Hi, we need a compact quadcopter for watching sites, coast and fire lines by day and night, with a stabilised daylight and thermal camera. Security firms and fire services will buy it through our dealers. The dealers also do the repairs, so a broken arm or motor must come off with hand tools. Expect 150 a year.

One person carries it, so it has to go into a case measuring 750 x 650 x 350 mm inside, with its propellers on. Ready to fly with pack and camera, I want 4.5 kg. It uses the pack our dealers already stock (25.9 V, 22 Ah, 195 x 76 x 72 mm, 2.04 kg), changed without tools, and should stay up 50 minutes on it without payload. It also carries 2 kg underneath, on four M3 threads at 88 x 48 mm with 80 mm free below them, next to a four-pin M8 socket that gives pack voltage at 3 A. With that load on, full lift should be at least one and a half times the weight. It must be able to stand on two opposite corners on rough ground. The camera should look from straight down to 25° up and 120° to either side, and stay level while the aircraft leans 35°. IP45, -15 to 50 °C, and people will leave it in full sun.

Build cost should stay under €4,500 without the two cameras, with no more than €5,000 in tooling. We have a press brake, lathes, a welding bench, mills, a router, a laser, a small rubber press and filament printers with 250 mm beds. Foundries, plastic moulders, anodisers, board houses and tube suppliers are all within a day.

---

### What the pack and the case leave

The pack takes 2.04 kg of the 4.5, which leaves 2.46 kg for everything else. My tally comes to about 5.2 kg: pack 2.04, tubes and fittings 0.76, shells 0.50, core 0.45, drives 0.81, gimbal 0.47, avionics 0.19. I size the loads for that figure, so 7.2 kg or 71 N with payload.

- Full thrust is 34 N per rotor, 136 N in all.
- One motor at full thrust with its neighbour idle twists an arm by 34 N x 0.23 m = 7.8 N m.
- On two opposite feet, each leg carries 35 N. The rear foot stands 249 mm behind the arm line, so the twist is 8.8 N m.

### Where rotors, pack and camera go

| Choice | Option | Result |
|---|---|---|
| Frame | X, four arms | Barely less tube, but four root seats and four holes in the skin to seal |
| | **H, two arms and two booms** | Two seats, two holes; the price is twist in the arms |
| Propeller, motors 570 x 460 apart | 18 inch | 3 mm between front and rear tips |
| | 14 inch | 14 % more ideal hover power than 16 inch |
| | **16 inch** | 54 mm between tips |
| Blades | Fixed | At no angle do they fit 750 x 650 |
| | **Folding** | About 628 x 556, folded fore and aft |
| Pack | Through the roof | A large joint facing the rain |
| | **Through the tail** | An upright joint, and no hatch in the roof |

The pack's middle lies 49 mm behind the arms: 2.04 kg x 49 = 100 kg mm. The gimbal gives 0.47 x 180 = 85 the other way, and the nose electronics supply about the rest.

The arms pass under the pack and rise 14°, from 109 mm above the floor at the centre to 180 at the booms.

### Tubes that want to twist

Arms and booms are 25 x 23 carbon tube. At the root key hole, thrust bends an arm by 68 N x 232 mm = 15.8 N m. The net section there is about 340 mm³, so 46 MPa. The hole's edge sees about three times that, which must still be set against the tube maker's strength.

Each root lies in a saddle of the centre block, with a cap drawn up by four M3 screws, 6 kN in all. With friction 0.15 it holds 2 x 0.15 x 6,000 N x 12.5 mm = 22.5 N m. At the boom, a slit T-clamp with two M2.5 screws holds an estimated 10.6 N m on the smallest tube. That is the tightest joint in the frame, so a set screw also enters a hole in the tube.

Two 2 mm plates, 40 mm apart, hold the block. Carbon laminate would be stiffer. I take phenolic because it costs less and does not conduct beside a 100 A power board. The payload threads are standoffs screwed straight into this core, so the skin carries none of the 2 kg.

### Blades that fold under 600 N

At 7,000 rpm a 13 g blade pulls 0.013 x 0.086 x 733² = 600 N. A pivot held at one end would bend under all of it. Each blade therefore turns on a 5 mm stainless bush seated in the hub below and in a top plate above: 300 N on 12.3 mm², or 24 MPa in shear, with about 70 MPa of bending between the seats. A disc spring gives the folding friction. Two screws release the whole propeller.

### A camera under an overhanging nose

The gimbal hangs on four silicone dampers, with two headed pins to catch it. A one-sided tilt arm would be lighter. A second bearing lets the camera's loom enter through its hollow trunnion, while the lead to the tilt driver uses the motor's hollow shaft.

| Axis | Needs | Has |
|---|---|---|
| Rotor, loaded hover | 17.7 N, about 0.36 N m | 0.40 N m lasting |
| Rotor, full thrust | 0.7 N m | 25 A x 0.029 = 0.72 N m for a minute |
| Pan, leaning 35° | 0.47 kg, 3 mm off axis: 0.008 N m | 0.04 N m |
| Roll | 0.36 kg, 0.3 mm off: 0.001 N m | 0.04 N m |
| Tilt | 0.22 kg, 0.5 mm off: 0.001 N m | 0.04 N m |

All are direct drives without reducers. The balance offsets are estimates; a sliding trim weight corrects the sideways one. At full roll the tilt pod stays about 22 mm above level ground. Rough ground can use that up, so the gimbal controller must hold the camera level for landing, which leaves about 58 mm.

### Skin, metal and rubber at 150 a year

A mould for one large shell would use up the tooling money, so the skins are printed. The seam sits where the main shell is 248 mm long, for the 250 mm bed. A dark roof would reach an estimated 88 °C in full sun and 50 °C air, and ASA softens near 95 °C. The skins are therefore white, which takes in about 40 % of the heat that dark does: 38 K above the air becomes 15 K, so about 65 °C.

| Pieces | Material | Process, and what it asks |
|---|---|---|
| Main and nose shells, belly pan, hatch, battery cage, receiver bridge | White ASA | Filament print; metal inserts where a screw threads into plastic |
| Lower, upper and gimbal plates | Phenolic laminate | Routed; rounded window corners |
| Nose deck | 7075-T6, 2 mm | Laser; flat |
| Centre block, root caps, T-clamps, sleeves, collars, motor mounts, leg sockets, hubs and plates | 6061-T6 | Milled, anodised |
| Gimbal links, camera housing and back | 6061-T6 | Milled; open wire channels |
| End caps, cans, pod cap, trunnion, bezels, drop pins | 6061-T6 | Turned; few second cuts |
| Gimbal covers | 6061-T6, 0.8 mm | Laser |
| Pivot bushes | Stainless 303 | Turned |
| Trim weight | S235, painted | Laser |
| Gaskets, pads | Foam | Laser |
| Feet, phase seals | EPDM | Moulded in small tools |
| Power board | FR4, four layers | Etched, reflowed |

Tubes, blades, motors, 40 A speed controllers, cameras, avionics and fasteners are bought.

### Wires through wet places

Each speed controller lies in its motor mount, bedded on the aluminium leg socket. Two supply wires and a signal lead reach it through arm and boom, with slack so that it comes out with the leg. A rubber seal closes round the three phases where they rise into the motor. Foam closes nose, belly, hatch and arm roots. The gimbal looms pass a closed boot in the deck; those for the roll motor and the camera then go through the hollow shafts.

### Building and mending it

1. Block, plates, power board and battery cage go together first, then the nose deck, then the main shell over them.
2. Each side is built on the bench with its motors and legs, pushed in, clamped and plugged in from below.
3. Belly pan, gimbal, nose, propellers and pack follow.

A motor comes off with four screws once its leg flange is down. An arm is clamped at both ends. The booms are bonded to their fittings, so a broken boom takes its T-clamp and two motor mounts with it.

### Check against the brief

| Target | Verdict |
|---|---|
| Case 750 x 650 x 350 | Met: about 628 x 556 x 296, blades folded |
| 4.5 kg ready to fly | **Missed**: about 5.2 kg. Losing 0.7 kg means nearly a quarter off everything but the pack, and I know no cheap way: would 5.2 do? |
| 50 minutes | To be tested. 85 % of 570 Wh allows 580 W; ideal hover power is 323 W and the electronics take about 15 W, so the drives must reach about 57 %. The extra mass hurts here |
| Given pack, no tools | Met: three captive thumb screws |
| 2 kg on 88 x 48, 80 mm free | Met: 91 mm |
| M8 socket, 3 A | Voltage met: rated 30 V against 29.4 V full. Current not shown yet. Socket and fuse are both rated 4 A, since 3 A ones would have nothing in hand at 50 °C; a guessed fifth off for heat leaves only 3.2 A, so both makers' derating curves must confirm 3 A at the belly's temperature |
| Lift 1.5 times the weight | 136 / 71 = 1.9 by calculation; thrust to be tested |
| Two opposite corners | To be tested: 8.8 N m against an estimated 10.6 in the T-clamp |
| Camera angles | Down, up and to the sides: met, with 92°, 37° and 150°. Level in a 35° lean: met, as the roll stops allow 41° sideways and the tilt stop 37° up. A stop at 32° would do for the 25° up, but leave a forward lean 3° short. Looking 25° up in that lean would take 60°, which the stop prevents: does the buyer need it? At 37° and full roll the camera's top front corner is 14 mm beside and 19 mm ahead of the pan axis, so about 23 mm from it, and the pan arm's disc ends at 18. To be tested: tilted down, the camera clears the pan arm by only an estimated 1.6 mm |
| IP45 | To be tested. Body, controller bays and camera are sealed; motors and tilt pod only shed and drain water. The motors' 3 mm drain holes and their air inlets would let a 1 mm wire in, so the motors are ordered with 0.8 mm mesh behind both. It costs cooling, and loaded hover already takes 0.36 of their lasting 0.40 N m, so their heat must be tested there at 50 °C as well as at full thrust. The roll motor's can is 33.6 mm inside and the yoke's neck 32, which leaves 0.8 mm all round; a 31 mm neck would leave 1.3 |
| -15 to 50 °C, full sun | To be tested: about 30 K in hand at the white roof. **Missed** for the pack so far: the white shells keep much of the sun's heat off it, but nothing shows yet that this is enough. Its temperature must be measured under them in full sun at 50 °C and on through a flight with the 2 kg, since it also heats itself. The sealed nose electronics and speed controllers need measuring in the same run. Nothing is shown for -15 °C either: the cold pack's capacity and voltage must be taken from its maker's curves, and flight time and thrust worked out again |
| Arm or motor off with hand tools | Met |
| €4,500, €5,000 tooling | Not costed. Printed skins, phenolic plates and bought tubes serve it, but parts, labour and the rubber moulds must be priced before release |
| 150 a year | Not shown: the printers' and mills' hours for 150 sets must be added up. Only the two rubber pieces need moulds |

One more trade-off: the nose deck sags a little under the gimbal, so a groove makes the nose's lip follow the roof and keeps its seal pressed. The front legs also cross the picture at about 80° of pan, and the booms do when the camera looks up to the side. That stays open: unless the buyer can accept it, legs and booms must move out of view.

The aircraft can't go on sale until the white shells are shown to keep the pack within its maker's limit, since an overheated pack can burn. If they don't, the pack needs a way to shed its heat, which the model that follows doesn't have.

design.py (build123d, millimetres) builds the pieces and their assembly, and ends with product, the parts list, where each made piece names the folder of its shop programs. Its other words: bodies: what moves as one, the first standing still; joins: how the copies of a body hold; joints: a tree, each at 0 in the pose drawn; holds_by: the pair that keeps a setting, or hand, or load; flexible: thin and springy; stops: copies that meet at the end of a range; cables: drawn only; order: each copy with the way it comes from, and how far; show: about six seconds of the product at work; carries: the load of its use; yearly: how many are made in a year; spec: the ratings, loads, sizes and flows of such a product; drives: what moves each axis; tools: tool points with their payload; balances: it walks, flies, swims or balances. Part 1 of 4:

FILE: design.py
"""H-frame surveillance quadcopter. The nose points to -y."""

import functools
import math
from bisect import bisect
from itertools import accumulate

from build123d import *


# ---- Skeleton
BOOM_X, BOOM_Z = 285, 180  # axis of each boom
MOTOR_Y = 230  # rotor axes ahead of and behind the arms
DIHEDRAL = 14  # the arms rise outward
ROOT_Z = BOOM_Z - BOOM_X * math.tan(math.radians(DIHEDRAL))  # where the arm axes meet
ARM_REACH = BOOM_X / math.cos(math.radians(DIHEDRAL))  # from there to a boom's axis
PAN_Y, TILT_Y, CAMERA_Z = -178, -193, 81  # the camera stands ahead of the pan axis, to balance the roll motor, and low enough to clear the pan arm at full roll
CAMERA_X = 6  # and to one side of the roll axis, against the pod's weight
TUBE_D, TUBE_WALL = 25, 1
LEG_D, LEG_RAKE = 20, 11
BOND = 0.3  # epoxy gap, on the diameter, for tubes that are good to 0.1

# ---- Screws: clearance hole, pitch, countersunk head
CLEAR = {2: 2.4, 2.5: 2.9, 3: 3.4, 4: 4.5}
PITCH = {2: 0.4, 2.5: 0.45, 3: 0.5, 4: 0.7}
SINK = {2: 4.5, 2.5: 5.6, 3: 6.72}
INSERT_D, INSERT_HOLE, INSERT_L, INSERT_DEEP, INSERT_BOSS = 4, 3.9, 5, 6.6, 9  # heat-set M3 inserts

# ---- Fuselage skin
WALL = 1.2
HULL_BASE, SHOULDER = 90, 2.3
HULL = [  # y, half width at the base, lean of the flank, crown height, fullness; the dome stands above the rotors
    (-250, 34, 0.05, 140, 2.6),
    (-245, 45, 0.06, 178, 2.8),
    (-240, 51, 0.05, 211, 3.0),
    (-233, 56, 0.05, 238, 3.6),
    (-220, 61, 0.05, 254, 4.4),
    (-200, 65, 0.055, 273, 5.0),
    (-170, 68, 0.06, 290, 5.5),
    (-135, 70, 0.06, 296, 6.0),
    (-98, 71, 0.06, 292, 6.6),
    (-60, 71, 0.06, 279, 7.2),
    (-20, 71, 0.07, 259, 7.4),
    (15, 72, 0.08, 249, 7.6),
    (60, 74, 0.10, 245, 7.6),
    (105, 79, 0.15, 240, 7.2),
    (132, 84, 0.21, 233, 6.6),
    (158, 90, 0.29, 220, 6.0),
]
SKIRT_Z, NOSE_Z, TAIL_Y = 101, 176.5, 150
SKIRT_BEVEL = (4, 6)  # the skirt's two front corners are cut, so that its brim stays on the printer's bed
SOLE_R, TAIL_R = 1.5, 1  # round the nose's sole and the tail
SEAM_Y, SEAM_LEAN, SEAM_GAP, SEAM_LAP = -98, 12, 0.3, 6
LEDGE_Z, LEDGE_END, LEDGE_R, LEDGE_BLEND = 238, -113, 7, 2.5
BROW = [(50, -100), (48, -135), (44.5, -168), (40, -193), (31, -209), (17, -217), (0, -220)]  # the dome's foot on the ledge
SPINE_HALF, SPINE_LEAN, SPINE_R, SPINE_BLEND = 35, 16, 3, 2.5
SPINE_Y, SPINE_Z, SPINE_FALL = -60, 240, 5  # its hidden start, its height at the tail, its slope
STEP_Y, STEP_Z, KEEL_HALF, KEEL_END = 42, 141, 66, 114  # the tail overhangs a narrower belly
PAD_FACE, PAD_HALF, PAD_UP, PAD_DOWN, PAD_R = 81, 30, 40, 20, 4  # arm pads, measured along and across the arm
PAD_RIM_X, PAD_RIM = 71, 3
NOSE_FLANGE = 2  # thickness of the nose's sole and of the tail wall
NOSE_SCREWS = [(32, -229), (57, -112)]
NOSE_OPENING = [(53, -60, 0), (52, -120, 0), (47, -185, 60), (39, -218, 22), (0, -233, 40)]
SHELL_SCREWS = [(57, -36), (57, 85)]
HATCH_SCREWS = [(46, 154), (0, 226)]  # x, z
HATCH_LAP, HATCH_T, HATCH_RIB, HATCH_H = 3, 2, 3, 14  # a ribbed tray that laps the opening all round
SEAL_ROOM, GASKET_T, SHIM_D = 1, 1.5, 6  # shim rings stop the foam at two thirds of its thickness
LANYARD_EYE, LANYARD_AT, EYE_D = (141, 138), 9, 2  # y and z of the eye under the tail; its place on the hatch's rib
RUNNER_X, RUNNER_W, PACK_PLAY = 28, 3, 0.6  # runners carry the pack from the sill to the cage
SEAM_TAPE = (1, 5)  # where the foam tape lies on the nose's lip, behind the seam
KEEPER_Z, KEEPER_T, KEEPER_ROOT, KEEPER_PLAY = 250, 2, 3, 0.1  # above this height the nose's lip runs in a groove, whose lower wall holds the tape pressed
ROOF_SLOPE = 22  # of the roof at the seam; the nose's lip slides into its groove along it
SWITCH_D, SWITCH_Z = 12, 122  # motor-enable button
BELLY_Z, PAN_WALL, PAN_RIM = 96, 1, 10
PAN_HALF, PAN_TOP_HALF, SLIP = 67.9, 63.7, 0.4
PAN_SWELL, PAN_TAPE = (-15, 69.5), 4  # the rim follows the skirt: the y from which it widens, and to what; width of its foam tape
DRAIN_D, WEEP, BELLY_DRAINS = 2, (6, 0.8), [(56, 104)]  # the belly's weep slots pass no 1 mm wire
BELLY_SCREWS, PRESS_NUT, BELLY_BOSS = [(40, -68), (30, 101)], (4.2, 5.6, 1.5), 10  # the nuts' hole, body and height
POINT_L, POINT_STUD, POINT_HOLE = 8, 6, 7  # payload points, four M3 on 88 x 48
PAYLOAD_SOCKET, PAYLOAD_HOLE, PAYLOAD_TAIL = (-51, 46), 10.2, 10  # for a circular connector M8, coding A, in an ear of the lower plate
PAYLOAD_FLANGE, PAYLOAD_SEAL, PAYLOAD_GAP = (13, 2), (19, 3), 2  # its flange, which the pan passes; the foam ring round it, and what that is squeezed to

# ---- Core
PLATE_T, LOWER_Z, STANDOFF_L, POST_L, STANDOFF_D = 2, 99.5, 40, 30, 5.5
FLOOR_Z = LOWER_Z + PLATE_T
UPPER_Z = FLOOR_Z + STANDOFF_L
ROOF_Z = UPPER_Z + PLATE_T
STANDOFF_X, STANDOFF_Y = 44, (-84, -24, 24, 102)
PLATE_FRONT, PLATE_REAR, LOWER_HALF, UPPER_HALF = -93, 108, 49, 61.5
POSTS = [(54, -88), (54, -48)]
BLOCK_HALF, BLOCK_FLANK, BLOCK_END, BLOCK_PAD = 15, 14, 65, 44  # half its depth and its width, its reach along an arm, where its top pads begin
BLOCK_WINDOW, WINDOW_R, BLOCK_WAIST = (20, 105.5, 125), 5.5, 129
BLOCK_FOOT, BLOCK_HEAD = [(14, 10), (14, -10)], [(52, 10), (52, -10)]
BLOCK_THREAD, BLOCK_HOLE, BLOCK_BORE, PASSAGE_END = 6.8, 20, 18, 16  # a lightening hole through the waist, and the wires' passage to each arm
ARM_ROOT, ROOT_KEY, SADDLE_R = 30, 55, 3  # along the arm: its end and its key screw; the radius at the foot of the saddle
CLAMPED_D, SADDLE_D, SLIT = 25.15, 25.1, 1.2  # each takes the largest tube, and closes on the smallest
JAW_FROM, JAW_SCREWS, JAW_SCREW_Y = 32, (38, 59), 16
JAW_EAR, JAW_BLEND, JAW_SPOT, JAW_KEEL = (19.5, 7), 4.5, 6, 49  # reach and depth of its ears, their blend and spot faces; start of the key screw's keel
BLOCK_EAR, ACCESS_D = (18, 8.6), 7  # start and height of the block's tapped ears; holes in the lower plate for the inner screws
BOARD_HALF, BOARD_Y, BOARD_R, BOARD_T, BOARD_POST = 39, (-92, -46), 2, 1.6, 8
BOARD_WING = (56, -79.5)  # how far the wings reach, and their front edge
BOARD_Z = FLOOR_Z + BOARD_POST
BOARD_HOLES = [(35, -88), (35, -50)]
BATTERY_PAD, SIGNAL_PLUG, PLUG_H = (5, -85), (-34, -69), 6  # leads to the pack and the flight controller
SUPPLY_PLUG, GIMBAL_PLUG, PAYLOAD_PLUG = (34, -77), (34, -63), (-48, -60)  # to radio and video, to the gimbal and to the payload
OUTLET_X, OUTLET = (7.5, 22.5), (10.2, 13, 5.2)  # XT30 outlets: width, length, height
OUTLET_MOUTH, OUTLET_Y, OUTLET_PIN = BOARD_Y[1] + 2, BOARD_Y[1] - 11.5, (2.5, 1.9)  # the row of their pins; half pitch and hole
CONTROLLER, CONTROLLER_Y, CONTROLLER_PAD = (39, 54, 17), 60, 3
PACK, PACK_R, PACK_Y = (76, 195, 72), 6, -48.5  # the 7S 22 Ah pack and its front face
CAGE_WALL = 1.4
PACK_Z = ROOF_Z + CAGE_WALL
PACK_PAD, PACK_PAD_Z = (56, 30, 6), PACK_Z + 17  # low, between the hatch's two side screws
PACK_SIDE, PACK_HEAD, PACK_SWELL = 1, 3, 2.4  # room beside the pack, over it in the cage and over it in the tail's opening: for a pack 0.5 wider and 2 higher
ROOF_STRIP, SIDE_STRIP = (6, 4), (6, 1.5)  # width and free thickness of the foam strips that take up that room, hold the pack down and centre it
STRIP_L, STRIP_RAMP, STRIP_X, STRIP_Z = 150, 12, 29, PACK_Z + 9.2
CAGE_END, CAGE_LEDGE, CAGE_FRONT, CAGE_FOOT, CAGE_FOOT_T, CAGE_RIB = 112, (25, 1.6), 2.4, 5, 4, 172  # the ledge carries a roof strip: its inner edge and thickness
CAGE_MOUTH, CAGE_FLARE, CAGE_TIE, CAGE_BRACE = 5.5, 3, (3, 6), (8.4, 2)  # the funnel's length and flare; width and height of a cross tie; foot and thickness of a buttress
LIMITER_D, LIMITER_HOLE, LIMITER_HEAD = 4.8, 4.7, (7, 0.7)  # metal sleeves, pressed into reamed holes, carry the screws' clamping force through the feet
SOCKET_Z, SOCKET, SOCKET_SCREW, SOCKET_BOSS, SOCKET_FLANGE = 166, (22, 11), 17, 6.4, 2
FLOAT, FLOAT_SLEEVE, FLOAT_HEAD = 1.25, (4, SOCKET_FLANGE + 0.2), (9, 0.8)  # the socket floats so far each way on two headed sleeves, and follows the pack

# ---- Nose deck and what stands on it
DECK_Z, DECK_T = ROOF_Z + POST_L, 2
DECK_TOP = DECK_Z + DECK_T
RAIL_Z, RAIL_W, RAIL_TAPE = DECK_Z - SEAL_ROOM, 4.5, 3  # on the belly's front wall, where foam tape meets the deck
DECK = [(0, -82, 0), (41, -82, 5), (41, -43, 3), (59, -43, 3), (PAN_TOP_HALF, SEAM_Y + 6, 20), (PAN_TOP_HALF, SEAM_Y - 6, 20), (59, -175, 150), (49, -231, 26), (0, -243, 70)]
MODULE, MODULE_X, MODULE_Y, MODULE_SCREW = (30, 46, 13), 33, -126, 17
DRIVER, DRIVER_Y, DRIVER_SCREW = (32, 22, 12), -213, 11
BRIDGE_Y, BRIDGE_W, BRIDGE_HALF, BRIDGE_H, BRIDGE_T, BRIDGE_SCREW = -166, 24, 36, 80, 2.8, 41
RECEIVER_D, RECEIVER_H = 44, 12
ANTENNA = (1, 14, 48)
DAMPER_PITCH, DAMPER_NECK, DAMPER_FLANGE, DAMPER_H = (50, 44), 7, 11, 10
DROP_PIN, DROP_D, DROP_HOLE, DROP_GAP, DROP_HEAD, DROP_THREAD = (25, -8), 5, 9, 3, (12, 1.2), 6  # pins that catch the gimbal if a damper lets go
DROP_L = DAMPER_H + PLATE_T + DROP_GAP
GROMMET_D, GROMMET_Y, GROMMET_H, LOOP_H = 25, PAN_Y + 5.5, 18, 36

# ---- Arms, booms and legs
TEE_D, TEE_BRANCH, TEE_L, TEE_REACH, ARM_END = 29, 28.8, 62, 53, 15  # measured from the boom's axis
TEE_LUGS, TEE_LUG, TEE_LUG_Y, TEE_SCREW_Y = (31, 45), (9, 12), -20.5, -16.8
TEE_SAW, TEE_SAW_AT = 25, (28, -24.3)  # the slit's run-out
TEE_SLIT = 2  # stays open on the smallest tube, with both screws at 0.5 N m
KEY_AT, KEY_PAD, KEY_L, BUSH_D = 30, 17, 6, 14  # set screw in a pad behind the branch, and wire bush
DOWEL, TEE_DOWEL, MOUNT_DOWEL = (3, 6), 24, -24  # dowels clock the T-clamp and the mounts on the jig-drilled boom
WIRE_D, WIRE_PITCH = 2.4, (4, 3.2)  # six wires to each boom
TEE_PADS = [*[(x, TEE_LUG_Y) for x in TEE_LUGS], (KEY_AT, KEY_PAD)]
ARM_L = ARM_REACH - ARM_END - ARM_ROOT
SEAL_T, SEAL_GAP, SEAL_BORE = 2, 1.4, 24.2
SLEEVE_D, SLEEVE_L, SLEEVE_LUG, SLEEVE_SCREW = 28, 20, (10, 20, 8), 16.6
COLLAR_Y, COLLAR_D, COLLAR_W, COLLAR_EAR, COLLAR_SCREW, COLLAR_GAP = 168, 30, 6, (18.5, 8), 15.4, 0.4
MOUNT_HALF, MOUNT_END, MOUNT_LOW, MOUNT_TOP, MOUNT_BEVEL = 16.5, 34, -14.5, 14, 3
BOOM_END, PASSAGE_D = 14.5, 20  # short of the rotor axis, and the way on into the bay
MOUNT_ROOM, MOUNT_ROOF, ROOM_R = (15, -12.5, 27), 10.5, 3.5  # the controller's bay
LEAD_SLOT, LEAD_WINDOW, LEAD_Y, SHAFT_ROOM = (14, 6), (10, 3.4), 17.5, (9, 1)  # the slot passes the phase plug; the window is in the motor's foot; a blind recess under its shaft
PHASE_D, SEAL_GRIP, SEAL_L, SEAL_RIM, SEAL_RECESS = 1.8, 0.35, 2.7, (1.2, 1), (1.4, 0.8)  # a rubber seal fills the slot round the phases: its oversize a side and its length; width and depth of its rim and the rim's recess
DISH_DRAIN = 3  # holes in the motor's foot, where it overhangs the mount
FLANGE_T, FLANGE_R, FLANGE_BEVEL, FLANGE_THREAD, FLANGE_SCREWS = 3.5, 1, 0.8, 5.3, [(13, 30), (13, -24)]
FLANGE_Z = MOUNT_LOW - FLANGE_T
FLANGE_DRAINS, GUTTER = [(5, 18), (-5, 18)], (3, 7, 0.8)  # the bay's drains lie under the controller, where neither a jet nor a 1 mm wire gets past; width, length and depth of the gutters to them
SOCKET_D, SOCKET_L, REAR_LEG_Y = 23, 22, -8
PLINTH, PLINTH_H = (-12.5, 16.5), 3.5  # seat of the raked socket
FOOT_H, FOOT_R, FOOT_PLUG = 10, 7, 10
LEG_L = BOOM_Z + FLANGE_Z - FOOT_H
CAP_D, CAP_L, CAP_FLUTES, CAP_FLUTE_D, CAP_FLUTE_L, CAP_FLUTE_DEPTH = 26, 14, 10, 6, 11, 0.6
CAP_M, CAP_PITCH, CAP_THREAD, CAP_BORE = 20, 1, 7, 16.5
CAP_HOLLOW, CAP_WALL = 23, 1.5  # the head is hollow between its shoulder and its crown
ESC, ESC_Y = (17, 30, 6), 9
PHASE_PLUG, PHASE_Y, PHASE_PITCH = (13.4, 6, 5.2), 19, 3.5  # MR30: width, length and height of each half, and where they meet

# ---- Rotors
ROTOR_ANGLES = (141, 140, 129, 50)  # at rest
ROTOR_MOTOR = dict(d=52, foot=42, base=6.4, high=21, circle=25, m=3, deep=4.5, shaft=4, bore=0, stud=4, bearing=(11, 4), seat=[(0, 6), (0, -6)], rim=3.2)
HUB_D, HUB_DISC, HUB_T, HUB_BAR, HUB_R = 48, 1.5, 6.5, (45, 21), 8
PIVOT, PIVOT_D, PIVOT_SEAT, PIVOT_BORE, PIVOT_EYE = 14, 5.03, 5, 3.1, 5.1  # the bush is pressed into its seat in the hub plate
PIVOT_FLANGE, PIVOT_SUNK, PLATE_SUNK = (10, 1.5), 1.2, 1.5  # and piloted in the hub, so that both its ends take a blade's pull of 600 N
SPRING, SPRING_ROOM, SPRING_SHIM = (10, 5.2, 0.25, 0.55), 0.35, 0.2  # DIN 2093 C: outside, bore, thickness, free height; 55 N as fitted
WASHER_T, ROOT_T, ROOT_R, HUB_PLATE_T, HUB_SEAT, HUB_SINK = 0.5, 3.8, 8.5, 2.5, 6, 6
STACK_Z, STACK_H = HUB_T - PIVOT_SUNK + PIVOT_FLANGE[1], ROOT_T + 2 * WASHER_T + SPRING_SHIM + SPRING_ROOM  # what the bush carries under the plate
RIB_HALF, RIB_Z = PIVOT - ROOT_R - 0.1, STACK_Z + STACK_H - 0.2  # the rib ends the fold
PROP_R, TIP_R, FOLD = 203, 8, 90
BLADE = [  # from the pivot: leading edge, trailing edge, pitch angle, thickness, edge land, camber in per cent
    (11, 8.5, -8.5, 0, 3.8, 3.8, 0),
    (22, 12.5, -14, 10, 3.7, 2.0, 2.5),
    (34, 15, -20.5, 18, 3.4, 0.7, 5),
    (48, 15, -24, 19, 3.1, 0.4, 5),
    (62, 15, -23.5, 16, 2.9, 0.4, 5),
    (96, 13.5, -19.5, 11, 2.4, 0.4, 5),
    (136, 12, -15, 8, 1.9, 0.4, 5),
    (191, 10, -10, 6, 1.4, 0.4, 5),
]

# ---- Gimbal
GIMBAL_MOTOR = dict(d=30, foot=30, base=5, high=17, circle=22, m=2, deep=3.5, shaft=8, bore=6, stud=2.5, bearing=(12, 3.5), seat=[(6 * math.sqrt(0.5) * u, 6 * math.sqrt(0.5) * v) for u in (1, -1) for v in (1, -1)], rim=2.2)
MOTOR_L = GIMBAL_MOTOR["high"]
HANGER_Z = DECK_Z - DAMPER_H - PLATE_T  # underside of the gimbal plate
CAN_D, CAN_BORE, CAN_FLOOR, CAN_L, ROLL_CAN_L = 36, 33.6, 1, 19.4, 23.5
ROLL_STOP, TILT_STOPS = 41, (-92, 37)  # the stops lie just beyond the working ranges, 40 each way and 90 down to 35 up
STOP_D, ROLL_PIN, TILT_PIN, STOP_TRACK = 2, (6, 4), (4, 10.7), (2.5, 2)  # length and place of each stop pin; width and depth of the tilt pin's track
WIRE_HOLE, LEAD_HOLE, LEAD_AT, WAY_W = 6.5, 4, 11, 4.5  # cable ways
PAN_LOOMS = [(0, LEAD_AT, 1.6), (1, 0, 1.6), (-1, 0, 1.8)]  # to pan motor, roll motor and camera: place from the pan axis, and diameter
LINK_T, SPIGOT_D, SPIGOT_H, YOKE_NECK, WELL_D, WELL_FLOOR = 6.5, 32, 2, 15, 25, 2.5  # the spigots leave 0.8 in the cans, which stops a 1 mm wire
REBATE, GROOVE_PLAY = 1, 0.05  # steps that set the links square to each other
PAN_BEVEL, BEVEL_END = 4, 50  # under the pan arm's disc, where the camera's corner passes at full roll; it ends so many degrees from the arm
PAN_FACE = HANGER_Z - CAN_FLOOR - MOTOR_L  # height of the pan rotor's face
PAN_REACH, PAN_HALF_W, POST_T, POST_WELL, POST_SCREW = 66, 9, 7, 28, 6
POST_FLOOR, POST_THREAD, YOKE_THREAD, BACK_THREAD = 2, 5.2, 6.5, 4.6
BASE_WALL = CAN_FLOOR + POST_FLOOR  # what lies between a can's screws and its motor
BASE_SINK, CHEEK_WAY = (4.2, 2.2), (1.5, 13)  # counterbores in the pod; floor and window of the cheek's cable way
POST_H = PAN_FACE - SPIGOT_H - LINK_T + REBATE - CAMERA_Z
POST_FACE = PAN_Y + PAN_REACH - POST_T - TILT_Y  # the roll motor's seat, behind the tilt axis
ROLL_FACE = POST_FACE - CAN_FLOOR - MOTOR_L  # and its rotor's face
YOKE_REAR = ROLL_FACE - YOKE_NECK
YOKE_HALF, YOKE_SCREW, CHEEK_T, COVER_T, CHEEK_R = 8.5, 5.5, 5.2, 0.8, 4
COVER_END = YOKE_REAR - 1  # from here the bearing cheek rounds the yoke's corner
CAMERA_HALF, CAMERA_R, CAMERA_BEVEL, CAMERA_EDGE = 43, 23, 3, 0.8  # half its width; half its height and depth
CAMERA_SIDE, CAMERA_SKIN, CAMERA_FRONT, BACK_T = WELL_FLOOR, 1.2, 1.5, 1.5
BACK_SPIGOT, BACK_RIM, BACK_PLAY, BACK_BOSS = 3, 2, 0.05, (5, 5.5)
CORD, GLAND, SIDE_RING, LENS_RING = 1, (1.4, 0.8), 16, 19  # O-rings: cord, width and depth of a groove, bores
DAY_CORE, HEAT_CORE, CORE_L, CORE_KEY = 26, 24, 17, (20, 1.5)  # a raised key between the square cores clocks both
TRIM, TRIM_X, TRIM_SCREW, TRIM_PLAY = (41, 31, 3), 20, (24, 9), 2  # the weight that balances roll and tilt, and how far it shifts
BACK_SCREW, CAMERA_BOARD = (38.5, 18.5), (56, 32, 1.2)
BOARD_SCREWS, CORE_POST, CORE_THREAD = [(13, 9), (13, -9)], (10, 3), 4  # the board stands on posts in the cores' backs: their places, length and stud
BOARD_SOCKET, BOARD_SOCKET_AT = (7, 5, 5), (23, 10.5)  # four sockets face the open back, where the leads are plugged in
CORE_BACK = CAMERA_FRONT + CORE_L - CAMERA_R  # from the tilt axis
LENS_X, LENS_M, LENS_PITCH = 20.5, 18, 1
DAY_BEZEL, HEAT_BEZEL = (26, 7), (31, 9)
POD_D, POD_X, POD_FLOOR, POD_END, POD_BORE, POD_SCREW = 35, -43.7, 4, -76.5, 32, 12.5
POD_SEAT = -CAMERA_HALF - MOTOR_L - POD_FLOOR
POD_BOARD, POD_PILOT, POD_SPACER, POD_DRAIN = (32, 1.2), 33, 2, (0.8, 4.5)
BASE_PILOT = (29.25, 1)  # centres the tilt motor in the pod
CHEEK_X, CHEEK_D, NECK_D = 52, 28, 26
YOKE_ENDS = (CAMERA_X + POD_X - REBATE, CAMERA_X + CHEEK_X + REBATE)
TRUNNION_D, TRUNNION_T, TRUNNION_PILOT, TRUNNION_SCREW = 32, 2, SIDE_RING, 26
BEARING, BEARING_X = (8, 16, 5), CAMERA_HALF + TRUNNION_T + 0.5  # 688
BEARING_SEAT, JOURNAL_D, TRUNNION_BORE, LOOM_SEAL = 16.01, 8.006, 5, (6, 4)  # H7 and k5 for the bearing; the seal's seat
TRUNNION_BUSH = 6.5  # lines the bore as far as the seal
SEAT_DEPTH = BEARING[2] + 0.5  # the tilt motor places the camera, and the outer ring floats


# ---------------------------------------------------------------- shared features
LOW = (Align.CENTER, Align.CENTER, Align.MIN)
HIGH = (Align.CENTER, Align.CENTER, Align.MAX)
FAR = 400


def sin(angle):
    return math.sin(math.radians(angle))


def cos(angle):
    return math.cos(math.radians(angle))


def tan(angle):
    return math.tan(math.radians(angle))


def paired(spots):
    """Each place and its twin on the other side."""
    return [(side * x, y) for x, y in spots for side in (1, -1)]


def circle_of(d, count, start=45):
    return [(d / 2 * cos(start + 360 * k / count), d / 2 * sin(start + 360 * k / count)) for k in range(count)]


def across_x(x=0):
    """Sketch plane with y and z as its axes."""
    return Plane.YZ.offset(x)


def across_y(y=0):
    """Sketch plane with x and z as its axes; it looks toward -y."""
    return Plane.XZ.offset(-y)


def across_arm(side, s):
    """Sketch plane square to an arm, s from the root, with its y axis up; it looks outward."""
    way = Vector(side * cos(DIHEDRAL), 0, sin(DIHEDRAL))
    return Plane(Vector(0, 0, ROOT_Z) + way * s, x_dir=(0, side, 0), z_dir=way)


def outline(points, radius=0):
    """A polygon with rounded corners; a point may carry its own radius."""
    with BuildSketch() as shape:
        with BuildLine():
            Polyline(*[p[:2] for p in points], close=True)
        make_face()
        for p in points:
            if r := p[2] if len(p) > 2 else radius:
                fillet(shape.vertices().sort_by_distance((*p[:2], 0))[0], r)
    face = shape.sketch.face()
    return face if face.normal_at().Z > 0 else -face


def symmetric(half):
    """Closes the +x half of an outline with its mirror image."""
    return [*half, *[(-p[0], *p[1:]) for p in reversed(half) if p[0]]]


def prism(plane, shape, length, both=False):
    start = plane.offset(-length) if both else plane
    return Solid.extrude(start * shape.face(), plane.z_dir * length * (1 + both))


def rounded(x0, x1, y0, y1, radius=0):
    return outline([(x0, y0), (x1, y0), (x1, y1), (x0, y1)], radius)


def block(x0, x1, y0, y1, z0, z1):
    return Solid.make_box(x1 - x0, y1 - y0, z1 - z0, Plane((x0, y0, z0)))


def turned(profile):
    """A solid of revolution about z from (radius, z) corners."""
    with BuildPart() as part:
        with BuildSketch(Plane.XZ):
            add(outline(profile))
        revolve(axis=Axis.Z)
    return part.part


def drilled(plane, spots, d, depth, sink=0):
    """Holes into a plane that looks out of the piece, with a countersink if its diameter is given."""
    mouth = [(sink / 2, 0), (d / 2, (d - sink) / 2)] if sink else [(d / 2, 0)]
    tool = turned([(0, 0), *mouth, (d / 2, -depth), (0, -depth)])
    return [plane.location * Pos(u, v) * tool for u, v in spots]


def tapped(plane, spots, m, depth):
    """Blind threads, with the tap drill three pitches deeper."""
    core, deep = (m - PITCH[m]) / 2, depth + 3 * PITCH[m]
    tool = turned([(0, 0), (m / 2, 0), (m / 2, -depth), (core, -depth), (core, -deep), (0, -deep - core * tan(20))])
    return [plane.location * Pos(u, v) * tool for u, v in spots]


def facing(z, way=1):
    """A level plane that looks up or down, with x kept; looking down, its second axis is -y."""
    return Plane((0, 0, z), x_dir=(1, 0, 0), z_dir=(0, 0, way))


def flipped(spots):
    return [(x, -y) for x, y in spots]


def eased(rows, count):
    """Rows at even steps on curves that pass through the given ones without overshoot."""
    steps = [math.hypot(b[0] - a[0], b[3] - a[3]) for a, b in zip(rows, rows[1:])]
    rates = [[(v - u) / h for u, v in zip(a, b)] for a, b, h in zip(rows, rows[1:], steps)]
    slopes = [rates[0], *([2 * p * q / (p + q) if p * q > 0 else 0 for p, q in zip(a, b)] for a, b in zip(rates, rates[1:])), rates[-1]]
    run, out = [0, *accumulate(steps)], []
    for i in range(count):
        k = min(bisect(run, s := run[-1] * i / (count - 1)), len(steps)) - 1
        t, h = (s - run[k]) / steps[k], steps[k]
        out.append([(1 + 2 * t) * (1 - t) ** 2 * a + t * (1 - t) ** 2 * h * p + t * t * (3 - 2 * t) * b + t * t * (t - 1) * h * q
                    for a, b, p, q in zip(rows[k], rows[k + 1], slopes[k], slopes[k + 1])])
    return out


# ---------------------------------------------------------------- fuselage skin
def arch(y, half, lean, crown, full, count=10):
    """Points over one section of the hull, from the +x flank to the -x flank."""
    fine = []
    for k in range(301):
        angle = 90 * (k / 300) ** 2
        rise = (crown - HULL_BASE) * sin(angle) ** (2 / full)
        fine.append(Vector((half - lean * rise) * max(cos(angle), 0) ** (2 / SHOULDER), y, HULL_BASE + rise))
    run = [0, *accumulate(math.hypot(b.X - a.X, (b.Z - a.Z) * 0.6) for a, b in zip(fine, fine[1:]))]
    spots = [(bisect(run, s := run[-1] * k / count) - 1, s) for k in range(count)]
    flank = [fine[i] + (fine[i + 1] - fine[i]) * ((s - run[i]) / (run[i + 1] - run[i])) for i, s in spots]
    return [*flank, Vector(0, y, crown), *[Vector(-p.X, y, p.Z) for p in reversed(flank)]]


@functools.cache
def hull(inset=0):
    """The smooth body of nose and fuselage, or the same so much under the skin."""
    grid = [arch(*row) for row in eased(HULL, 24)]
    sections = []
    for i, row in enumerate(grid):
        points = []
        for j, p in enumerate(row):
            along = grid[min(i + 1, len(grid) - 1)][j] - grid[max(i - 1, 0)][j]
            over = row[min(j + 1, len(row) - 1)] - row[max(j - 1, 0)]
            q = p - along.cross(over).normalized() * inset
            points.append(Vector(q.X, p.Y + inset if i == 0 else p.Y if i == len(grid) - 1 else q.Y, q.Z if 0 < j < len(row) - 1 else p.Z))
        sections.append(Wire([Edge.make_spline(points, parameters=list(range(len(points)))), Edge.make_line(points[-1], points[0])]))
    return Solid.make_loft(sections)


def brow_cut(inset=0):
    """What is taken from the hull round the dome, above the ledge."""
    end, floor = LEDGE_END + inset, LEDGE_Z - inset
    side = outline([(-FAR, floor), (end, floor, LEDGE_R + inset), (end, FAR), (-FAR, FAR)])
    foot = Edge.make_spline([(x, y, 0) for x, y in symmetric(BROW)])
    spots = [foot.position_at(k / 20) + foot.tangent_at(k / 20).cross(Vector(0, 0, 1)) * inset for k in range(21)]
    dome = Face(Wire([Edge.make_spline(spots), Edge.make_line(spots[-1], spots[0])]))
    return prism(across_x(), side, 100, both=True) - prism(Plane.XY, dome, FAR + 1)


def spine(inset=0):
    """The raised back over the battery."""
    slope = Plane((0, TAIL_Y, SPINE_Z), x_dir=(1, 0, 0), z_dir=(0, -cos(SPINE_FALL), sin(SPINE_FALL)))
    half, deep = SPINE_HALF - inset * tan(45 - SPINE_LEAN / 2), 44
    section = outline(symmetric([(half + deep * tan(SPINE_LEAN), -deep - inset, 0), (half, -inset, SPINE_R - inset)]))
    return prism(slope.offset(-7), section, TAIL_Y - SPINE_Y + 7)


def step_cut(inset=0):
    """What is taken from under the tail, round the narrow belly."""
    keel = outline(symmetric([(KEEL_HALF - inset, 0, 0), (KEEL_HALF - inset, KEEL_END - inset, 6 - inset)]))
    return block(-100, 100, STEP_Y - inset, FAR, 0, STEP_Z + inset) - prism(Plane.XY, keel, FAR)


def pad(side, inset=0):
    """The wedge through which an arm leaves the flank."""
    top = across_arm(side, PAD_FACE - inset)
    face = rounded(inset - PAD_HALF, PAD_HALF - inset, inset - PAD_DOWN, PAD_UP - inset, PAD_R - inset)
    wedge = Solid.extrude(top * face, (-side * 30, 0, 0))
    return wedge if inset else wedge.fillet(1.5, wedge.faces().sort_by_distance(top.origin + top.z_dir * 50)[0].edges())


def pad_rim(side):
    """The low step round a pad."""
    low, high = (across_arm(side, PAD_FACE).from_local_coords((0, v, 0)).Z for v in (-PAD_DOWN, PAD_UP))
    face = rounded(-PAD_HALF - PAD_RIM, PAD_HALF + PAD_RIM, -PAD_RIM, high - low + PAD_RIM, PAD_R + PAD_RIM)
    return prism(Plane((side * PAD_RIM_X, 0, low), x_dir=(0, side, 0), z_dir=(side * cos(4), 0, sin(4))), face, -12)


def ahead_of_seam(shift=0):
    """All that lies ahead of the seam between nose and main shell."""
    y = SEAM_Y + shift
    side = outline([(-FAR, 0), (y, 0), (y, NOSE_Z), (y + (FAR - NOSE_Z) * tan(SEAM_LEAN), FAR), (-FAR, FAR)])
    return prism(across_x(), side, 120, both=True)


@functools.cache
def main_body(inset=0):
    """The main shell's outside, or its room, which is open in front and below."""
    with BuildPart() as body:
        add(hull(inset))
        add(spine(inset))
        add(step_cut(inset), mode=Mode.SUBTRACT)
        add(block(-120, 120, -FAR, TAIL_Y - NOSE_FLANGE * bool(inset), SKIRT_Z - inset, FAR), mode=Mode.INTERSECT)
        add(ahead_of_seam(-inset), mode=Mode.SUBTRACT)
        for side in (1, -1):
            if not inset:
                add(pad_rim(side))
            add(pad(side, 2 * inset))
        if not inset:
            curves = [(edge, edge @ 0.5) for edge in body.edges().filter_by(GeomType.BSPLINE)]
            fillet([edge for edge, p in curves if SPINE_Y < p.Y < TAIL_Y - 1 and p.Z > NOSE_Z], SPINE_BLEND)
            fillet(body.faces().sort_by(Axis.Y)[-1].edges().sort_by(Axis.Z)[1:], TAIL_R)
    return body.part


@functools.cache
def nose_body(inset=0):
    """The nose's outside, or its room, which is open behind."""
    with BuildPart() as body:
        add(hull(inset))
        add(ahead_of_seam(inset - SEAM_GAP) & block(-100, 100, -FAR, 0, NOSE_Z + NOSE_FLANGE * bool(inset), FAR), mode=Mode.INTERSECT)
        add(brow_cut(inset), mode=Mode.SUBTRACT)
        curves = [(edge, edge @ 0.5) for edge in body.edges().filter_by(GeomType.BSPLINE)]
        fillet([edge for edge, p in curves if p.Z > LEDGE_Z - inset - 0.05 and p.Y < LEDGE_END + LEDGE_R], LEDGE_BLEND - inset)  # the ledge, its ends and the brow over it
        if not inset:
            fillet(body.faces().sort_by(Axis.Z)[0].edges().sort_by(Axis.Y)[0], SOLE_R)
    return body.part


def pack_opening(grow=0):
    """The battery's way through the tail, in x and z."""
    half = PACK[0] / 2 + PACK_SIDE + grow
    return rounded(-half, half, PACK_Z - PACK_PLAY - grow, PACK_Z + PACK[2] + PACK_SWELL + grow, PACK_R + PACK_SIDE + grow)


def hatch_spots():
    return [*paired(HATCH_SCREWS[:1]), HATCH_SCREWS[1]]


def lengthwise(part):
    """A long cover with its own x along the fuselage, as it lies on the printer's bed."""
    with BuildPart() as cover:
        add(part, rotation=(0, 0, -90))
    return cover.part


def keeper():
    """The groove's end and lower wall, under the main shell's roof."""
    depth, end = 2 * WALL + SEAL_ROOM + KEEPER_PLAY, SEAM_LAP + SEAL_ROOM
    with BuildPart() as wall:
        add(hull(WALL / 2) & (ahead_of_seam(end + KEEPER_ROOT) - ahead_of_seam(end)))
        add(hull(depth) & (ahead_of_seam(end + 1) - ahead_of_seam()))
        add(hull(depth + KEEPER_T), mode=Mode.SUBTRACT)
        add(block(-100, 100, -FAR, 0, KEEPER_Z, FAR), mode=Mode.INTERSECT)
    return wall.part


def make_main_shell():
    tail = across_y(TAIL_Y)
    back, up = SKIRT_BEVEL
    corner = outline([(SEAM_Y - back, SKIRT_Z), (SEAM_Y, SKIRT_Z - up), (SEAM_Y + back, SKIRT_Z), (SEAM_Y, SKIRT_Z + up)])
    with BuildPart() as shell:
        add(main_body())
        add(main_body(WALL), mode=Mode.SUBTRACT)
        add(keeper())
        add(prism(across_x(), corner, 100, both=True), mode=Mode.SUBTRACT)
        for x, y in SHELL_SCREWS:  # ledges that sit on the upper plate
            for side in (1, -1):
                ledge = rounded(x - INSERT_BOSS / 2, x + 2 * INSERT_BOSS, y - INSERT_BOSS / 2, y + INSERT_BOSS / 2, 3)
                add(prism(Plane.XY.offset(ROOF_Z), ledge if side > 0 else ledge.mirror(Plane.YZ), 8) & hull(WALL / 2))
        with BuildSketch(tail.offset(1)):  # bosses for the hatch screws
            with Locations(*hatch_spots()):
                Circle(INSERT_BOSS / 2)
        extrude(amount=7)
        for x in (RUNNER_X, -RUNNER_X):
            add(block(x - RUNNER_W / 2, x + RUNNER_W / 2, KEEL_END - WALL / 2, TAIL_Y - 1, STEP_Z + WALL / 2, PACK_Z - PACK_PLAY))
        with BuildSketch(across_x()):  # eye for the hatch's lanyard
            with Locations(LANYARD_EYE):
                RectangleRounded(4 * EYE_D, 2 * (STEP_Z + 1 - LANYARD_EYE[1]), 1)
                Circle(EYE_D / 2, mode=Mode.SUBTRACT)
        extrude(amount=2, both=True)
        add(prism(tail.offset(-1), pack_opening(), 4), mode=Mode.SUBTRACT)
        add(drilled(Plane((0, TAIL_Y, 0), x_dir=(1, 0, 0), z_dir=(0, 1, 0)), flipped(hatch_spots()), INSERT_HOLE, INSERT_DEEP), mode=Mode.SUBTRACT)
        add(drilled(facing(ROOF_Z, -1), flipped(paired(SHELL_SCREWS)), INSERT_HOLE, 9), mode=Mode.SUBTRACT)
        add(drilled(across_y(KEEL_END - 4), [(0, SWITCH_Z)], SWITCH_D, 6), mode=Mode.SUBTRACT)
        for side in (1, -1):
            add(drilled(across_arm(side, PAD_FACE + 1), [(0, 0)], TUBE_D + 0.8, 14), mode=Mode.SUBTRACT)
    return lengthwise(shell.part)


def make_nose_shell():
    above = block(-100, 100, -FAR, 0, NOSE_Z, FAR)
    with BuildPart() as nose:
        add(nose_body())
        add(nose_body(WALL), mode=Mode.SUBTRACT)
        add(((hull(WALL / 2) & (ahead_of_seam(-1) - ahead_of_seam(-4))) - hull(2 * WALL + SEAL_ROOM)) & above)  # root of the lip
        add(((hull(WALL + SEAL_ROOM) & (ahead_of_seam(SEAM_LAP) - ahead_of_seam(-2))) - hull(2 * WALL + SEAL_ROOM)) & above)  # the lip under the main shell
        add(prism(Plane.XY.offset(NOSE_Z - 1), outline(symmetric(NOSE_OPENING)), NOSE_FLANGE + 2), mode=Mode.SUBTRACT)
        with BuildSketch(Plane.XY.offset(NOSE_Z)):
            with Locations(*paired(NOSE_SCREWS)):
                Circle(INSERT_BOSS / 2)
        extrude(amount=8)
        add(drilled(facing(NOSE_Z, -1), flipped(paired(NOSE_SCREWS)), INSERT_HOLE, INSERT_DEEP), mode=Mode.SUBTRACT)
    return nose.part


def make_seam_seal():  # foam tape on the nose's lip, drawn at its free thickness
    band = (ahead_of_seam(SEAM_TAPE[1]) - ahead_of_seam(SEAM_TAPE[0])) & block(-100, 100, -FAR, 0, NOSE_Z, FAR)
    with BuildPart() as tape:
        add(hull(WALL + SEAL_ROOM - GASKET_T) & band)
        add(hull(WALL + SEAL_ROOM), mode=Mode.SUBTRACT)
    return tape.part


def belly_plan(inset=0):
    """The belly pan's rim, a tape's squeezed thickness inside the skirt."""
    swell, wide = PAN_SWELL
    keel, step, end = (size - WALL - SEAL_ROOM - inset for size in (KEEL_HALF, STEP_Y, KEEL_END))
    return outline(symmetric([(PAN_HALF - inset, SEAM_Y + inset, 0), (PAN_HALF - inset, swell, 0), (wide - inset, step, 0), (keel, step, 0), (keel, end, 3.6 - inset)]))


def belly_front(inset=0):
    """The pan's front wall, which leans in with the flanks."""
    return outline(symmetric([(PAN_HALF - inset, BELLY_Z + PAN_WALL), (PAN_HALF - inset, BELLY_Z + PAN_RIM), (PAN_TOP_HALF - inset, DECK_Z - SLIP)]))


def make_belly_pan():  # only a cover: frame and payload don't bear on it, and no lead ends on it
    cheek = outline([(SEAM_Y, BELLY_Z), (SEAM_Y + 26, BELLY_Z), (SEAM_Y + 6, RAIL_Z), (SEAM_Y, RAIL_Z)])
    rail = outline([(SEAM_Y + 1, DECK_Z - 8), (SEAM_Y + RAIL_W, DECK_Z - 4), (SEAM_Y + RAIL_W, RAIL_Z), (SEAM_Y + 1, RAIL_Z)])
    with BuildPart() as pan:
        extrude(Plane.XY.offset(BELLY_Z) * belly_plan(), PAN_RIM)
        chamfer(pan.edges().group_by(Axis.Z)[0], 0.6)
        extrude(Plane.XY.offset(BELLY_Z + PAN_WALL) * belly_plan(PAN_WALL), PAN_RIM, mode=Mode.SUBTRACT)
        add(prism(across_y(SEAM_Y), belly_front(), -PAN_WALL))
        add((prism(across_y(SEAM_Y), belly_front(), -30) & prism(across_x(), cheek, 100, both=True)) - prism(across_y(SEAM_Y), belly_front(PAN_WALL), -30))
        add(prism(across_x(), rail, PAN_TOP_HALF - 0.5, both=True))
        with BuildSketch(Plane.XY.offset(BELLY_Z + 1)):
            with Locations(*paired(BELLY_SCREWS), *standoff_spots((1, 2))):
                Circle(BELLY_BOSS / 2)
        extrude(amount=LOWER_Z - BELLY_Z - 1)
        with Locations((*PAYLOAD_SOCKET, BELLY_Z + 1)):  # land for the socket's seal
            Cylinder(PAYLOAD_SEAL[0] / 2, LOWER_Z - PAYLOAD_GAP - BELLY_Z - 1, align=LOW)
        for spots, d in ((paired(BELLY_SCREWS), CLEAR[3]), (standoff_spots((1, 2)), POINT_HOLE), ([PAYLOAD_SOCKET], PAYLOAD_FLANGE[0] + 2 * SLIP)):
            add(drilled(facing(LOWER_Z), spots, d, 5), mode=Mode.SUBTRACT)
        with BuildSketch(Plane.XY.offset(BELLY_Z)):
            with Locations(*paired(BELLY_DRAINS)):
                Rectangle(*WEEP)
        extrude(amount=PAN_WALL, mode=Mode.SUBTRACT)
    return lengthwise(pan.part)


def make_belly_seal():  # foam tape round the pan's rim, up its cheeks and past the deck's edge to the nose's tape, drawn at its free thickness
    low, start = BELLY_Z + PAN_RIM - PAN_TAPE, SEAM_Y + 0.5
    with BuildPart() as tape:
        add(prism(Plane.XY.offset(low), belly_plan(-GASKET_T), PAN_TAPE) - prism(Plane.XY.offset(low), belly_plan(), PAN_TAPE))
        add(prism(across_y(start), belly_front(-GASKET_T), -PAN_TAPE) - prism(across_y(start), belly_front(), -PAN_TAPE))
        add(block(-100, 100, start, FAR, low, RAIL_Z), mode=Mode.INTERSECT)
        with Locations(*[(x, y, RAIL_Z) for x, y in paired([(PAN_TOP_HALF + GASKET_T / 2, start + PAN_TAPE / 2)])]):
            Box(GASKET_T, PAN_TAPE, NOSE_Z - RAIL_Z, align=LOW)
    return tape.part


def make_rail_seal():  # keeps driven rain off the power board
    return block(-PAN_TOP_HALF, PAN_TOP_HALF, -RAIL_TAPE, 0, 0, GASKET_T)


def make_hatch():  # its screws are captive in the inserts of its three bosses
    inside = PACK[0] / 2 + PACK_SIDE + HATCH_LAP - HATCH_RIB
    (ear_x, ear_z), (_, top_z) = HATCH_SCREWS
    with BuildPart() as hatch:
        with BuildSketch():
            add(pack_opening(HATCH_LAP))
            with Locations((0, ear_z)):
                SlotCenterToCenter(2 * ear_x, INSERT_BOSS)
            with Locations((0, top_z - INSERT_BOSS / 2)):
                SlotCenterToCenter(INSERT_BOSS, INSERT_BOSS, rotation=90)
        extrude(amount=HATCH_H)
        with BuildSketch(facing(HATCH_T)):
            add(pack_opening(HATCH_LAP - HATCH_RIB))
            add(rounded(-inside, inside, PACK_PAD_Z - HATCH_RIB / 2, PACK_PAD_Z + HATCH_RIB / 2), mode=Mode.SUBTRACT)  # a rib behind the pad
        extrude(amount=HATCH_H, mode=Mode.SUBTRACT)
        add([*drilled(facing(HATCH_H), hatch_spots(), CLEAR[3], HATCH_H), *drilled(facing(HATCH_H), hatch_spots(), INSERT_HOLE, INSERT_DEEP)], mode=Mode.SUBTRACT)
        add(drilled(across_y(PACK_Z - PACK_PLAY - HATCH_LAP), [(0, LANYARD_AT)], EYE_D, HATCH_RIB), mode=Mode.SUBTRACT)
    return hatch.part


def make_hatch_gasket():
    with BuildPart() as gasket:
        with BuildSketch():
            add(pack_opening(HATCH_LAP))
            add(pack_opening(), mode=Mode.SUBTRACT)
        extrude(amount=GASKET_T)
    return gasket.part


def make_pack_pad():  # presses the pack on to its socket
    with BuildPart() as pad:
        with BuildSketch():
            RectangleRounded(*PACK_PAD[:2], 5)
        extrude(amount=PACK_PAD[2])
    return pad.part


def make_nose_gasket():
    with BuildPart() as gasket:
        with BuildSketch():
            add(outline(symmetric(DECK)))
            add(rounded(-100, 100, SEAM_Y + RAIL_W, 0), mode=Mode.SUBTRACT)
            add(outline(symmetric(NOSE_OPENING)), mode=Mode.SUBTRACT)
            with Locations(*paired(NOSE_SCREWS)):
                Circle(SHIM_D / 2, mode=Mode.SUBTRACT)
        extrude(amount=GASKET_T)
    return gasket.part


def make_arm_seal():
    with BuildPart() as seal:
        Cylinder(SLEEVE_D / 2 + 1.5, SEAL_T, align=LOW)
        Hole(SEAL_BORE / 2)
    return seal.part


def make_socket_seal():  # between the lower plate and the belly pan
    with BuildPart() as seal:
        Cylinder(PAYLOAD_SEAL[0] / 2, PAYLOAD_SEAL[1], align=LOW)
        Hole(PAYLOAD_FLANGE[0] / 2)
    return seal.part


# ---------------------------------------------------------------- core
def standoff_spots(rows=range(4)):
    return paired([(STANDOFF_X, STANDOFF_Y[k]) for k in rows])


def access_spots():
    """Where the caps' inner screws and their driver pass the lower plate."""
    x = (JAW_SCREWS[0] - (LOWER_Z + PLATE_T / 2 - ROOT_Z) * sin(DIHEDRAL)) / cos(DIHEDRAL)
    return paired([(x, JAW_SCREW_Y), (x, -JAW_SCREW_Y)])


LOWER_WINDOWS = [(-27, 27, -84, -52), (-33, 33, -45, -18), (-19, 19, 18, 32), (25, 37, 32, 94), (-37, -25, 32, 94)]  # fingers reach the motor plugs through the second
UPPER_WINDOWS = [(-36, 36, -100, -58), (-36, 36, -48, -18), (-36, 36, 18, 54), (-36, 36, 62, 98), (-34, 34, -10, 10)]  # the first is open in front: no edge lies near the pack's leads


def lower_holes():
    return {CLEAR[3]: [*standoff_spots(), *paired(BLOCK_FOOT), *paired(BOARD_HOLES)], PRESS_NUT[0]: paired(BELLY_SCREWS), ACCESS_D: access_spots()}

def upper_holes():
    return {CLEAR[3]: [*standoff_spots(), *paired(BLOCK_HEAD), *paired(POSTS), *paired(SHELL_SCREWS)]}


def core_plate(plan, windows, holes):
    """holes maps a diameter to its places."""
    with BuildPart() as plate:
        with BuildSketch():
            add(plan)
            for window in windows:
                add(rounded(*window, 5), mode=Mode.SUBTRACT)
        extrude(amount=PLATE_T)
        for d, spots in holes.items():
            add(drilled(facing(PLATE_T), spots, d, PLATE_T), mode=Mode.SUBTRACT)
    return plate.part


def make_lower_plate():
    (x, y), r = PAYLOAD_SOCKET, PAYLOAD_SEAL[0] / 2
    ear = [(-LOWER_HALF, y + r, 4), (x - r, y + r, 7), (x - r, y - r, 7), (-LOWER_HALF, y - r, 4)]
    plan = outline([(-LOWER_HALF, PLATE_FRONT), (LOWER_HALF, PLATE_FRONT), (LOWER_HALF, PLATE_REAR), (-LOWER_HALF, PLATE_REAR), *ear], 5)
    return core_plate(plan, LOWER_WINDOWS, {**lower_holes(), PAYLOAD_HOLE: [PAYLOAD_SOCKET]})


def make_upper_plate():
    return core_plate(rounded(-UPPER_HALF, UPPER_HALF, PLATE_FRONT, PLATE_REAR, 5), UPPER_WINDOWS, upper_holes())


def block_profile():
    """The V of the centre block, in x and z."""
    def on_arm(s, up):
        return s * cos(DIHEDRAL) - up * sin(DIHEDRAL), ROOT_Z + s * sin(DIHEDRAL) + up * cos(DIHEDRAL)

    def x_at(z, up):
        return (z - ROOT_Z - up / cos(DIHEDRAL)) / tan(DIHEDRAL)

    top = (BLOCK_END - (UPPER_Z - ROOT_Z) * sin(DIHEDRAL)) / cos(DIHEDRAL)
    rise = (BLOCK_PAD - 10, ROOT_Z + (BLOCK_PAD - 10) * tan(DIHEDRAL) + BLOCK_HALF / cos(DIHEDRAL), 6)
    return outline(symmetric([(x_at(FLOOR_Z, -BLOCK_HALF), FLOOR_Z), on_arm(BLOCK_END, -BLOCK_HALF), (top, UPPER_Z), (BLOCK_PAD, UPPER_Z), rise, (x_at(BLOCK_WAIST, BLOCK_HALF), BLOCK_WAIST, 6)]))


def under_arm(side, s, down):
    """A plane below an arm's axis that looks down, square to it."""
    arm = across_arm(side, s)
    return Plane(arm.origin - arm.y_dir * down, x_dir=arm.z_dir, z_dir=-arm.y_dir)


def jaw_spots(rows=JAW_SCREWS):
    """A cap's screws, along and beside the arm."""
    return [(s, way * JAW_SCREW_Y) for s in rows for way in (1, -1)]


def block_blank():
    """The centre block before its seats are bored: the V, its window, and an ear on each flank of each arm."""
    (half, low, high), (start, height) = BLOCK_WINDOW, BLOCK_EAR
    with BuildPart() as centre:
        add(prism(across_y(), block_profile(), BLOCK_FLANK, both=True))
        for side in (1, -1):
            add(prism(across_arm(side, start), rounded(-JAW_EAR[0], JAW_EAR[0], SLIT / 2 - SADDLE_R, height), BLOCK_END - start))
        add(prism(across_y(), rounded(-half, half, low, high, WINDOW_R), JAW_EAR[0], both=True), mode=Mode.SUBTRACT)
    return centre.part


def make_centre_block():  # each arm lies in a saddle, against a shoulder
    with BuildPart() as centre:
        add(block_blank())
        for side in (1, -1):
            mouth, root = across_arm(side, BLOCK_END), across_arm(side, ARM_ROOT)
            add(drilled(mouth, [(0, 0)], SADDLE_D, BLOCK_END - ARM_ROOT, SADDLE_D + 0.8), mode=Mode.SUBTRACT)
            add(drilled(mouth, [(0, 0)], BLOCK_BORE, BLOCK_END - PASSAGE_END), mode=Mode.SUBTRACT)
            room = outline([(0, SLIT / 2, SADDLE_R), (BLOCK_END, SLIT / 2), (BLOCK_END, -2 * BLOCK_HALF), (0, -2 * BLOCK_HALF)])
            add(prism(Plane(root.origin, x_dir=root.z_dir, z_dir=-root.x_dir), room, JAW_EAR[0] + 1, both=True), mode=Mode.SUBTRACT)  # for the cap
            add(drilled(under_arm(side, 0, 0), jaw_spots(), 3, BLOCK_EAR[1]), mode=Mode.SUBTRACT)
        add(drilled(facing(UPPER_Z), [(0, 0)], BLOCK_HOLE, STANDOFF_L), mode=Mode.SUBTRACT)
        add(drilled(facing(FLOOR_Z, -1), paired(BLOCK_FOOT), 3, BLOCK_WINDOW[1] - FLOOR_Z + 1), mode=Mode.SUBTRACT)
        add(tapped(facing(UPPER_Z), paired(BLOCK_HEAD), 3, BLOCK_THREAD), mode=Mode.SUBTRACT)
    return centre.part


def jaw_section(keel=False):
    """A cap's outside: a half ring with an ear on each side; the keel's flanks leave the ring at 45 degrees."""
    reach, deep = JAW_EAR
    with BuildSketch() as shape:
        Circle(BLOCK_HALF)
        Rectangle(2 * reach, 2 * deep)
        if keel:
            add(outline(symmetric([(BLOCK_HALF / sin(45) - KEY_PAD, -KEY_PAD), (BLOCK_HALF * sin(45), -BLOCK_HALF * cos(45))])))
        add(rounded(-2 * reach, 2 * reach, -SLIT / 2, reach), mode=Mode.SUBTRACT)
        fillet([v for v in shape.vertices() if abs(v.Y + deep) < 0.001 and abs(v.X) < reach - 1], JAW_BLEND)
    return shape.sketch.face()


def make_root_cap():  # z runs along the arm from where the arm axes meet; friction carries the arm's twist, and the key screw clocks and retains it
    with BuildPart() as cap:
        extrude(Plane.XY.offset(JAW_FROM) * jaw_section(), BLOCK_END - JAW_FROM, dir=(0, 0, 1))
        extrude(Plane.XY.offset(JAW_KEEL) * jaw_section(keel=True), BLOCK_END - JAW_KEEL, dir=(0, 0, 1))
        add(drilled(facing(BLOCK_END), [(0, 0)], SADDLE_D, BLOCK_END, SADDLE_D + 0.8), mode=Mode.SUBTRACT)
        screws, under = [(y, s) for s, y in jaw_spots()], across_y(-KEY_PAD)
        add(drilled(under, screws, CLEAR[3], KEY_PAD), mode=Mode.SUBTRACT)
        add(drilled(under, screws, JAW_SPOT, KEY_PAD - JAW_EAR[1]), mode=Mode.SUBTRACT)
        add(drilled(under, [(0, ROOT_KEY)], 4, KEY_PAD), mode=Mode.SUBTRACT)
    return cap.part


def make_battery_cage():
    half, top, front = PACK[0] / 2 + PACK_SIDE, PACK_Z + PACK[2] + PACK_HEAD, PACK_Y - CAGE_FRONT
    edge, roof = CAGE_LEDGE[0], top + CAGE_LEDGE[1]
    wall = [(half + CAGE_WALL, ROOF_Z), (half + CAGE_WALL, top - 3), (half - 3.2, roof), (edge, roof), (edge, top), (half - 3.8, top), (half, top - 3.8), (half, PACK_Z)]
    throat = CAGE_END - CAGE_MOUTH
    middle, pitch = (PACK_Z + top) / 2 - 1, (throat - PACK_Y) / 4
    tie = outline(symmetric([(half - 3.2, top), (half - 3.2, roof), (half - 3.2 - CAGE_TIE[1], top + CAGE_TIE[1])]))
    brace = [(half + 1, ROOF_Z), (half + CAGE_WALL + CAGE_BRACE[0], ROOF_Z), (half + CAGE_WALL + 2, top - 5), (half + 1, top - 3)]

    def way_in(flare, floor):
        return outline(symmetric([(half + flare, floor), (half + flare, top - 3.8 + flare / 2), (half - 3.8 + flare / 2, top + flare)]))

    with BuildPart() as cage:
        add(prism(across_y(front), outline([*wall, *[(-x, z) for x, z in reversed(wall)]]), front - throat))
        add(prism(across_y(throat), way_in(CAGE_FLARE + 1, ROOF_Z), -CAGE_MOUTH))  # the mouth: a closed frame, and a funnel on all four sides
        add(Solid.make_loft([(across_y(throat) * way_in(0, PACK_Z)).outer_wire(), (across_y(CAGE_END) * way_in(CAGE_FLARE, ROOF_Z + 0.4)).outer_wire()], True), mode=Mode.SUBTRACT)
        for k in range(4):  # cross ties close the cage over the pack, and buttresses stay its posts
            y = PACK_Y + pitch * k
            add(prism(across_y(max(y, front + CAGE_TIE[0] / 2)), tie, CAGE_TIE[0] / 2, both=True))
            for side in (1, -1) if k else ():
                add(prism(across_y(y), outline([(side * x, z) for x, z in brace]), CAGE_BRACE[1] / 2, both=True))
        add(prism(across_y(PACK_Y), rounded(-half - 1, half + 1, ROOF_Z, SOCKET_Z + 16), CAGE_FRONT))
        boss = outline([(PACK_Y, SOCKET_Z - 15), (PACK_Y - SOCKET_BOSS, SOCKET_Z - 8), (PACK_Y - SOCKET_BOSS, SOCKET_Z + 8), (PACK_Y, SOCKET_Z + 8)])
        add(prism(across_x(), boss, SOCKET_SCREW + 5, both=True))
        toe = STANDOFF_Y[0] - CAGE_FOOT
        rib = outline([(PACK_Y, ROOF_Z), (PACK_Y, CAGE_RIB), (front - 6, CAGE_RIB), (toe, ROOF_Z + 2 * CAGE_FOOT_T), (toe, ROOF_Z)])
        for side in (1, -1):  # ribs take the pack's forward thrust to the front standoffs
            add(prism(across_x(side * half), rib, side * CAGE_WALL))
        for x, y in standoff_spots():
            add(prism(Plane.XY.offset(ROOF_Z), rounded(x - CAGE_FOOT, x + CAGE_FOOT, y - CAGE_FOOT, y + CAGE_FOOT, 1), CAGE_FOOT_T))
        for k in range(4):  # pointed windows, which print without support
            y, w = PACK_Y + pitch * (k + 0.5), pitch / 2 - 4
            window = outline([(y - w, middle - 24), (y + w, middle - 24), (y + w, middle + 9), (y, middle + 11 + w), (y - w, middle + 9)])
            add(prism(across_x(), window, half + 5, both=True), mode=Mode.SUBTRACT)
            add(prism(Plane.XY.offset(ROOF_Z), rounded(12 - half, half - 12, y - w, y + w - 6, 4), CAGE_WALL), mode=Mode.SUBTRACT)
        face, (wide, deep) = across_y(PACK_Y - SOCKET_BOSS), (size / 2 + FLOAT + SLIP for size in SOCKET)
        add(prism(face, Pos(0, SOCKET_Z) * rounded(-wide, wide, -deep, PACK[2]), -SOCKET_BOSS), mode=Mode.SUBTRACT)
        add(drilled(face, paired([(SOCKET_SCREW, SOCKET_Z)]), INSERT_HOLE, SOCKET_BOSS), mode=Mode.SUBTRACT)
        add(drilled(facing(ROOF_Z + CAGE_FOOT_T), standoff_spots(), LIMITER_HOLE, CAGE_FOOT_T), mode=Mode.SUBTRACT)
    return cage.part


def make_strip(size):  # stuck on at z = 0 and drawn at its free thickness; the pack meets its skived end first
    wide, thick = size
    with BuildPart() as strip:
        with BuildSketch(across_x()):
            add(outline([(0, 0), (STRIP_L, 0), (STRIP_L, 0.3), (STRIP_L - STRIP_RAMP, thick), (0, thick)]))
        extrude(amount=wide / 2, both=True)
    return strip.part


def board_outline():
    reach, edge = BOARD_WING
    return outline(symmetric([(BOARD_HALF, BOARD_Y[0]), (BOARD_HALF, edge), (reach, edge), (reach, BOARD_Y[1])]), BOARD_R)


def make_power_board():
    with BuildPart() as board:
        extrude(board_outline(), BOARD_T)
        add(drilled(facing(BOARD_T), paired(BOARD_HOLES), 3.2, BOARD_T), mode=Mode.SUBTRACT)
        add(drilled(facing(BOARD_T), paired([(x + way * OUTLET_PIN[0], OUTLET_Y) for x in OUTLET_X for way in (1, -1)]), OUTLET_PIN[1], BOARD_T), mode=Mode.SUBTRACT)
    return board.part


def make_controller_pad():
    with BuildPart() as pad:
        with BuildSketch():
            RectangleRounded(CONTROLLER[0] - 2, CONTROLLER[1] - 2, 3)
        extrude(amount=CONTROLLER_PAD)
    return pad.part
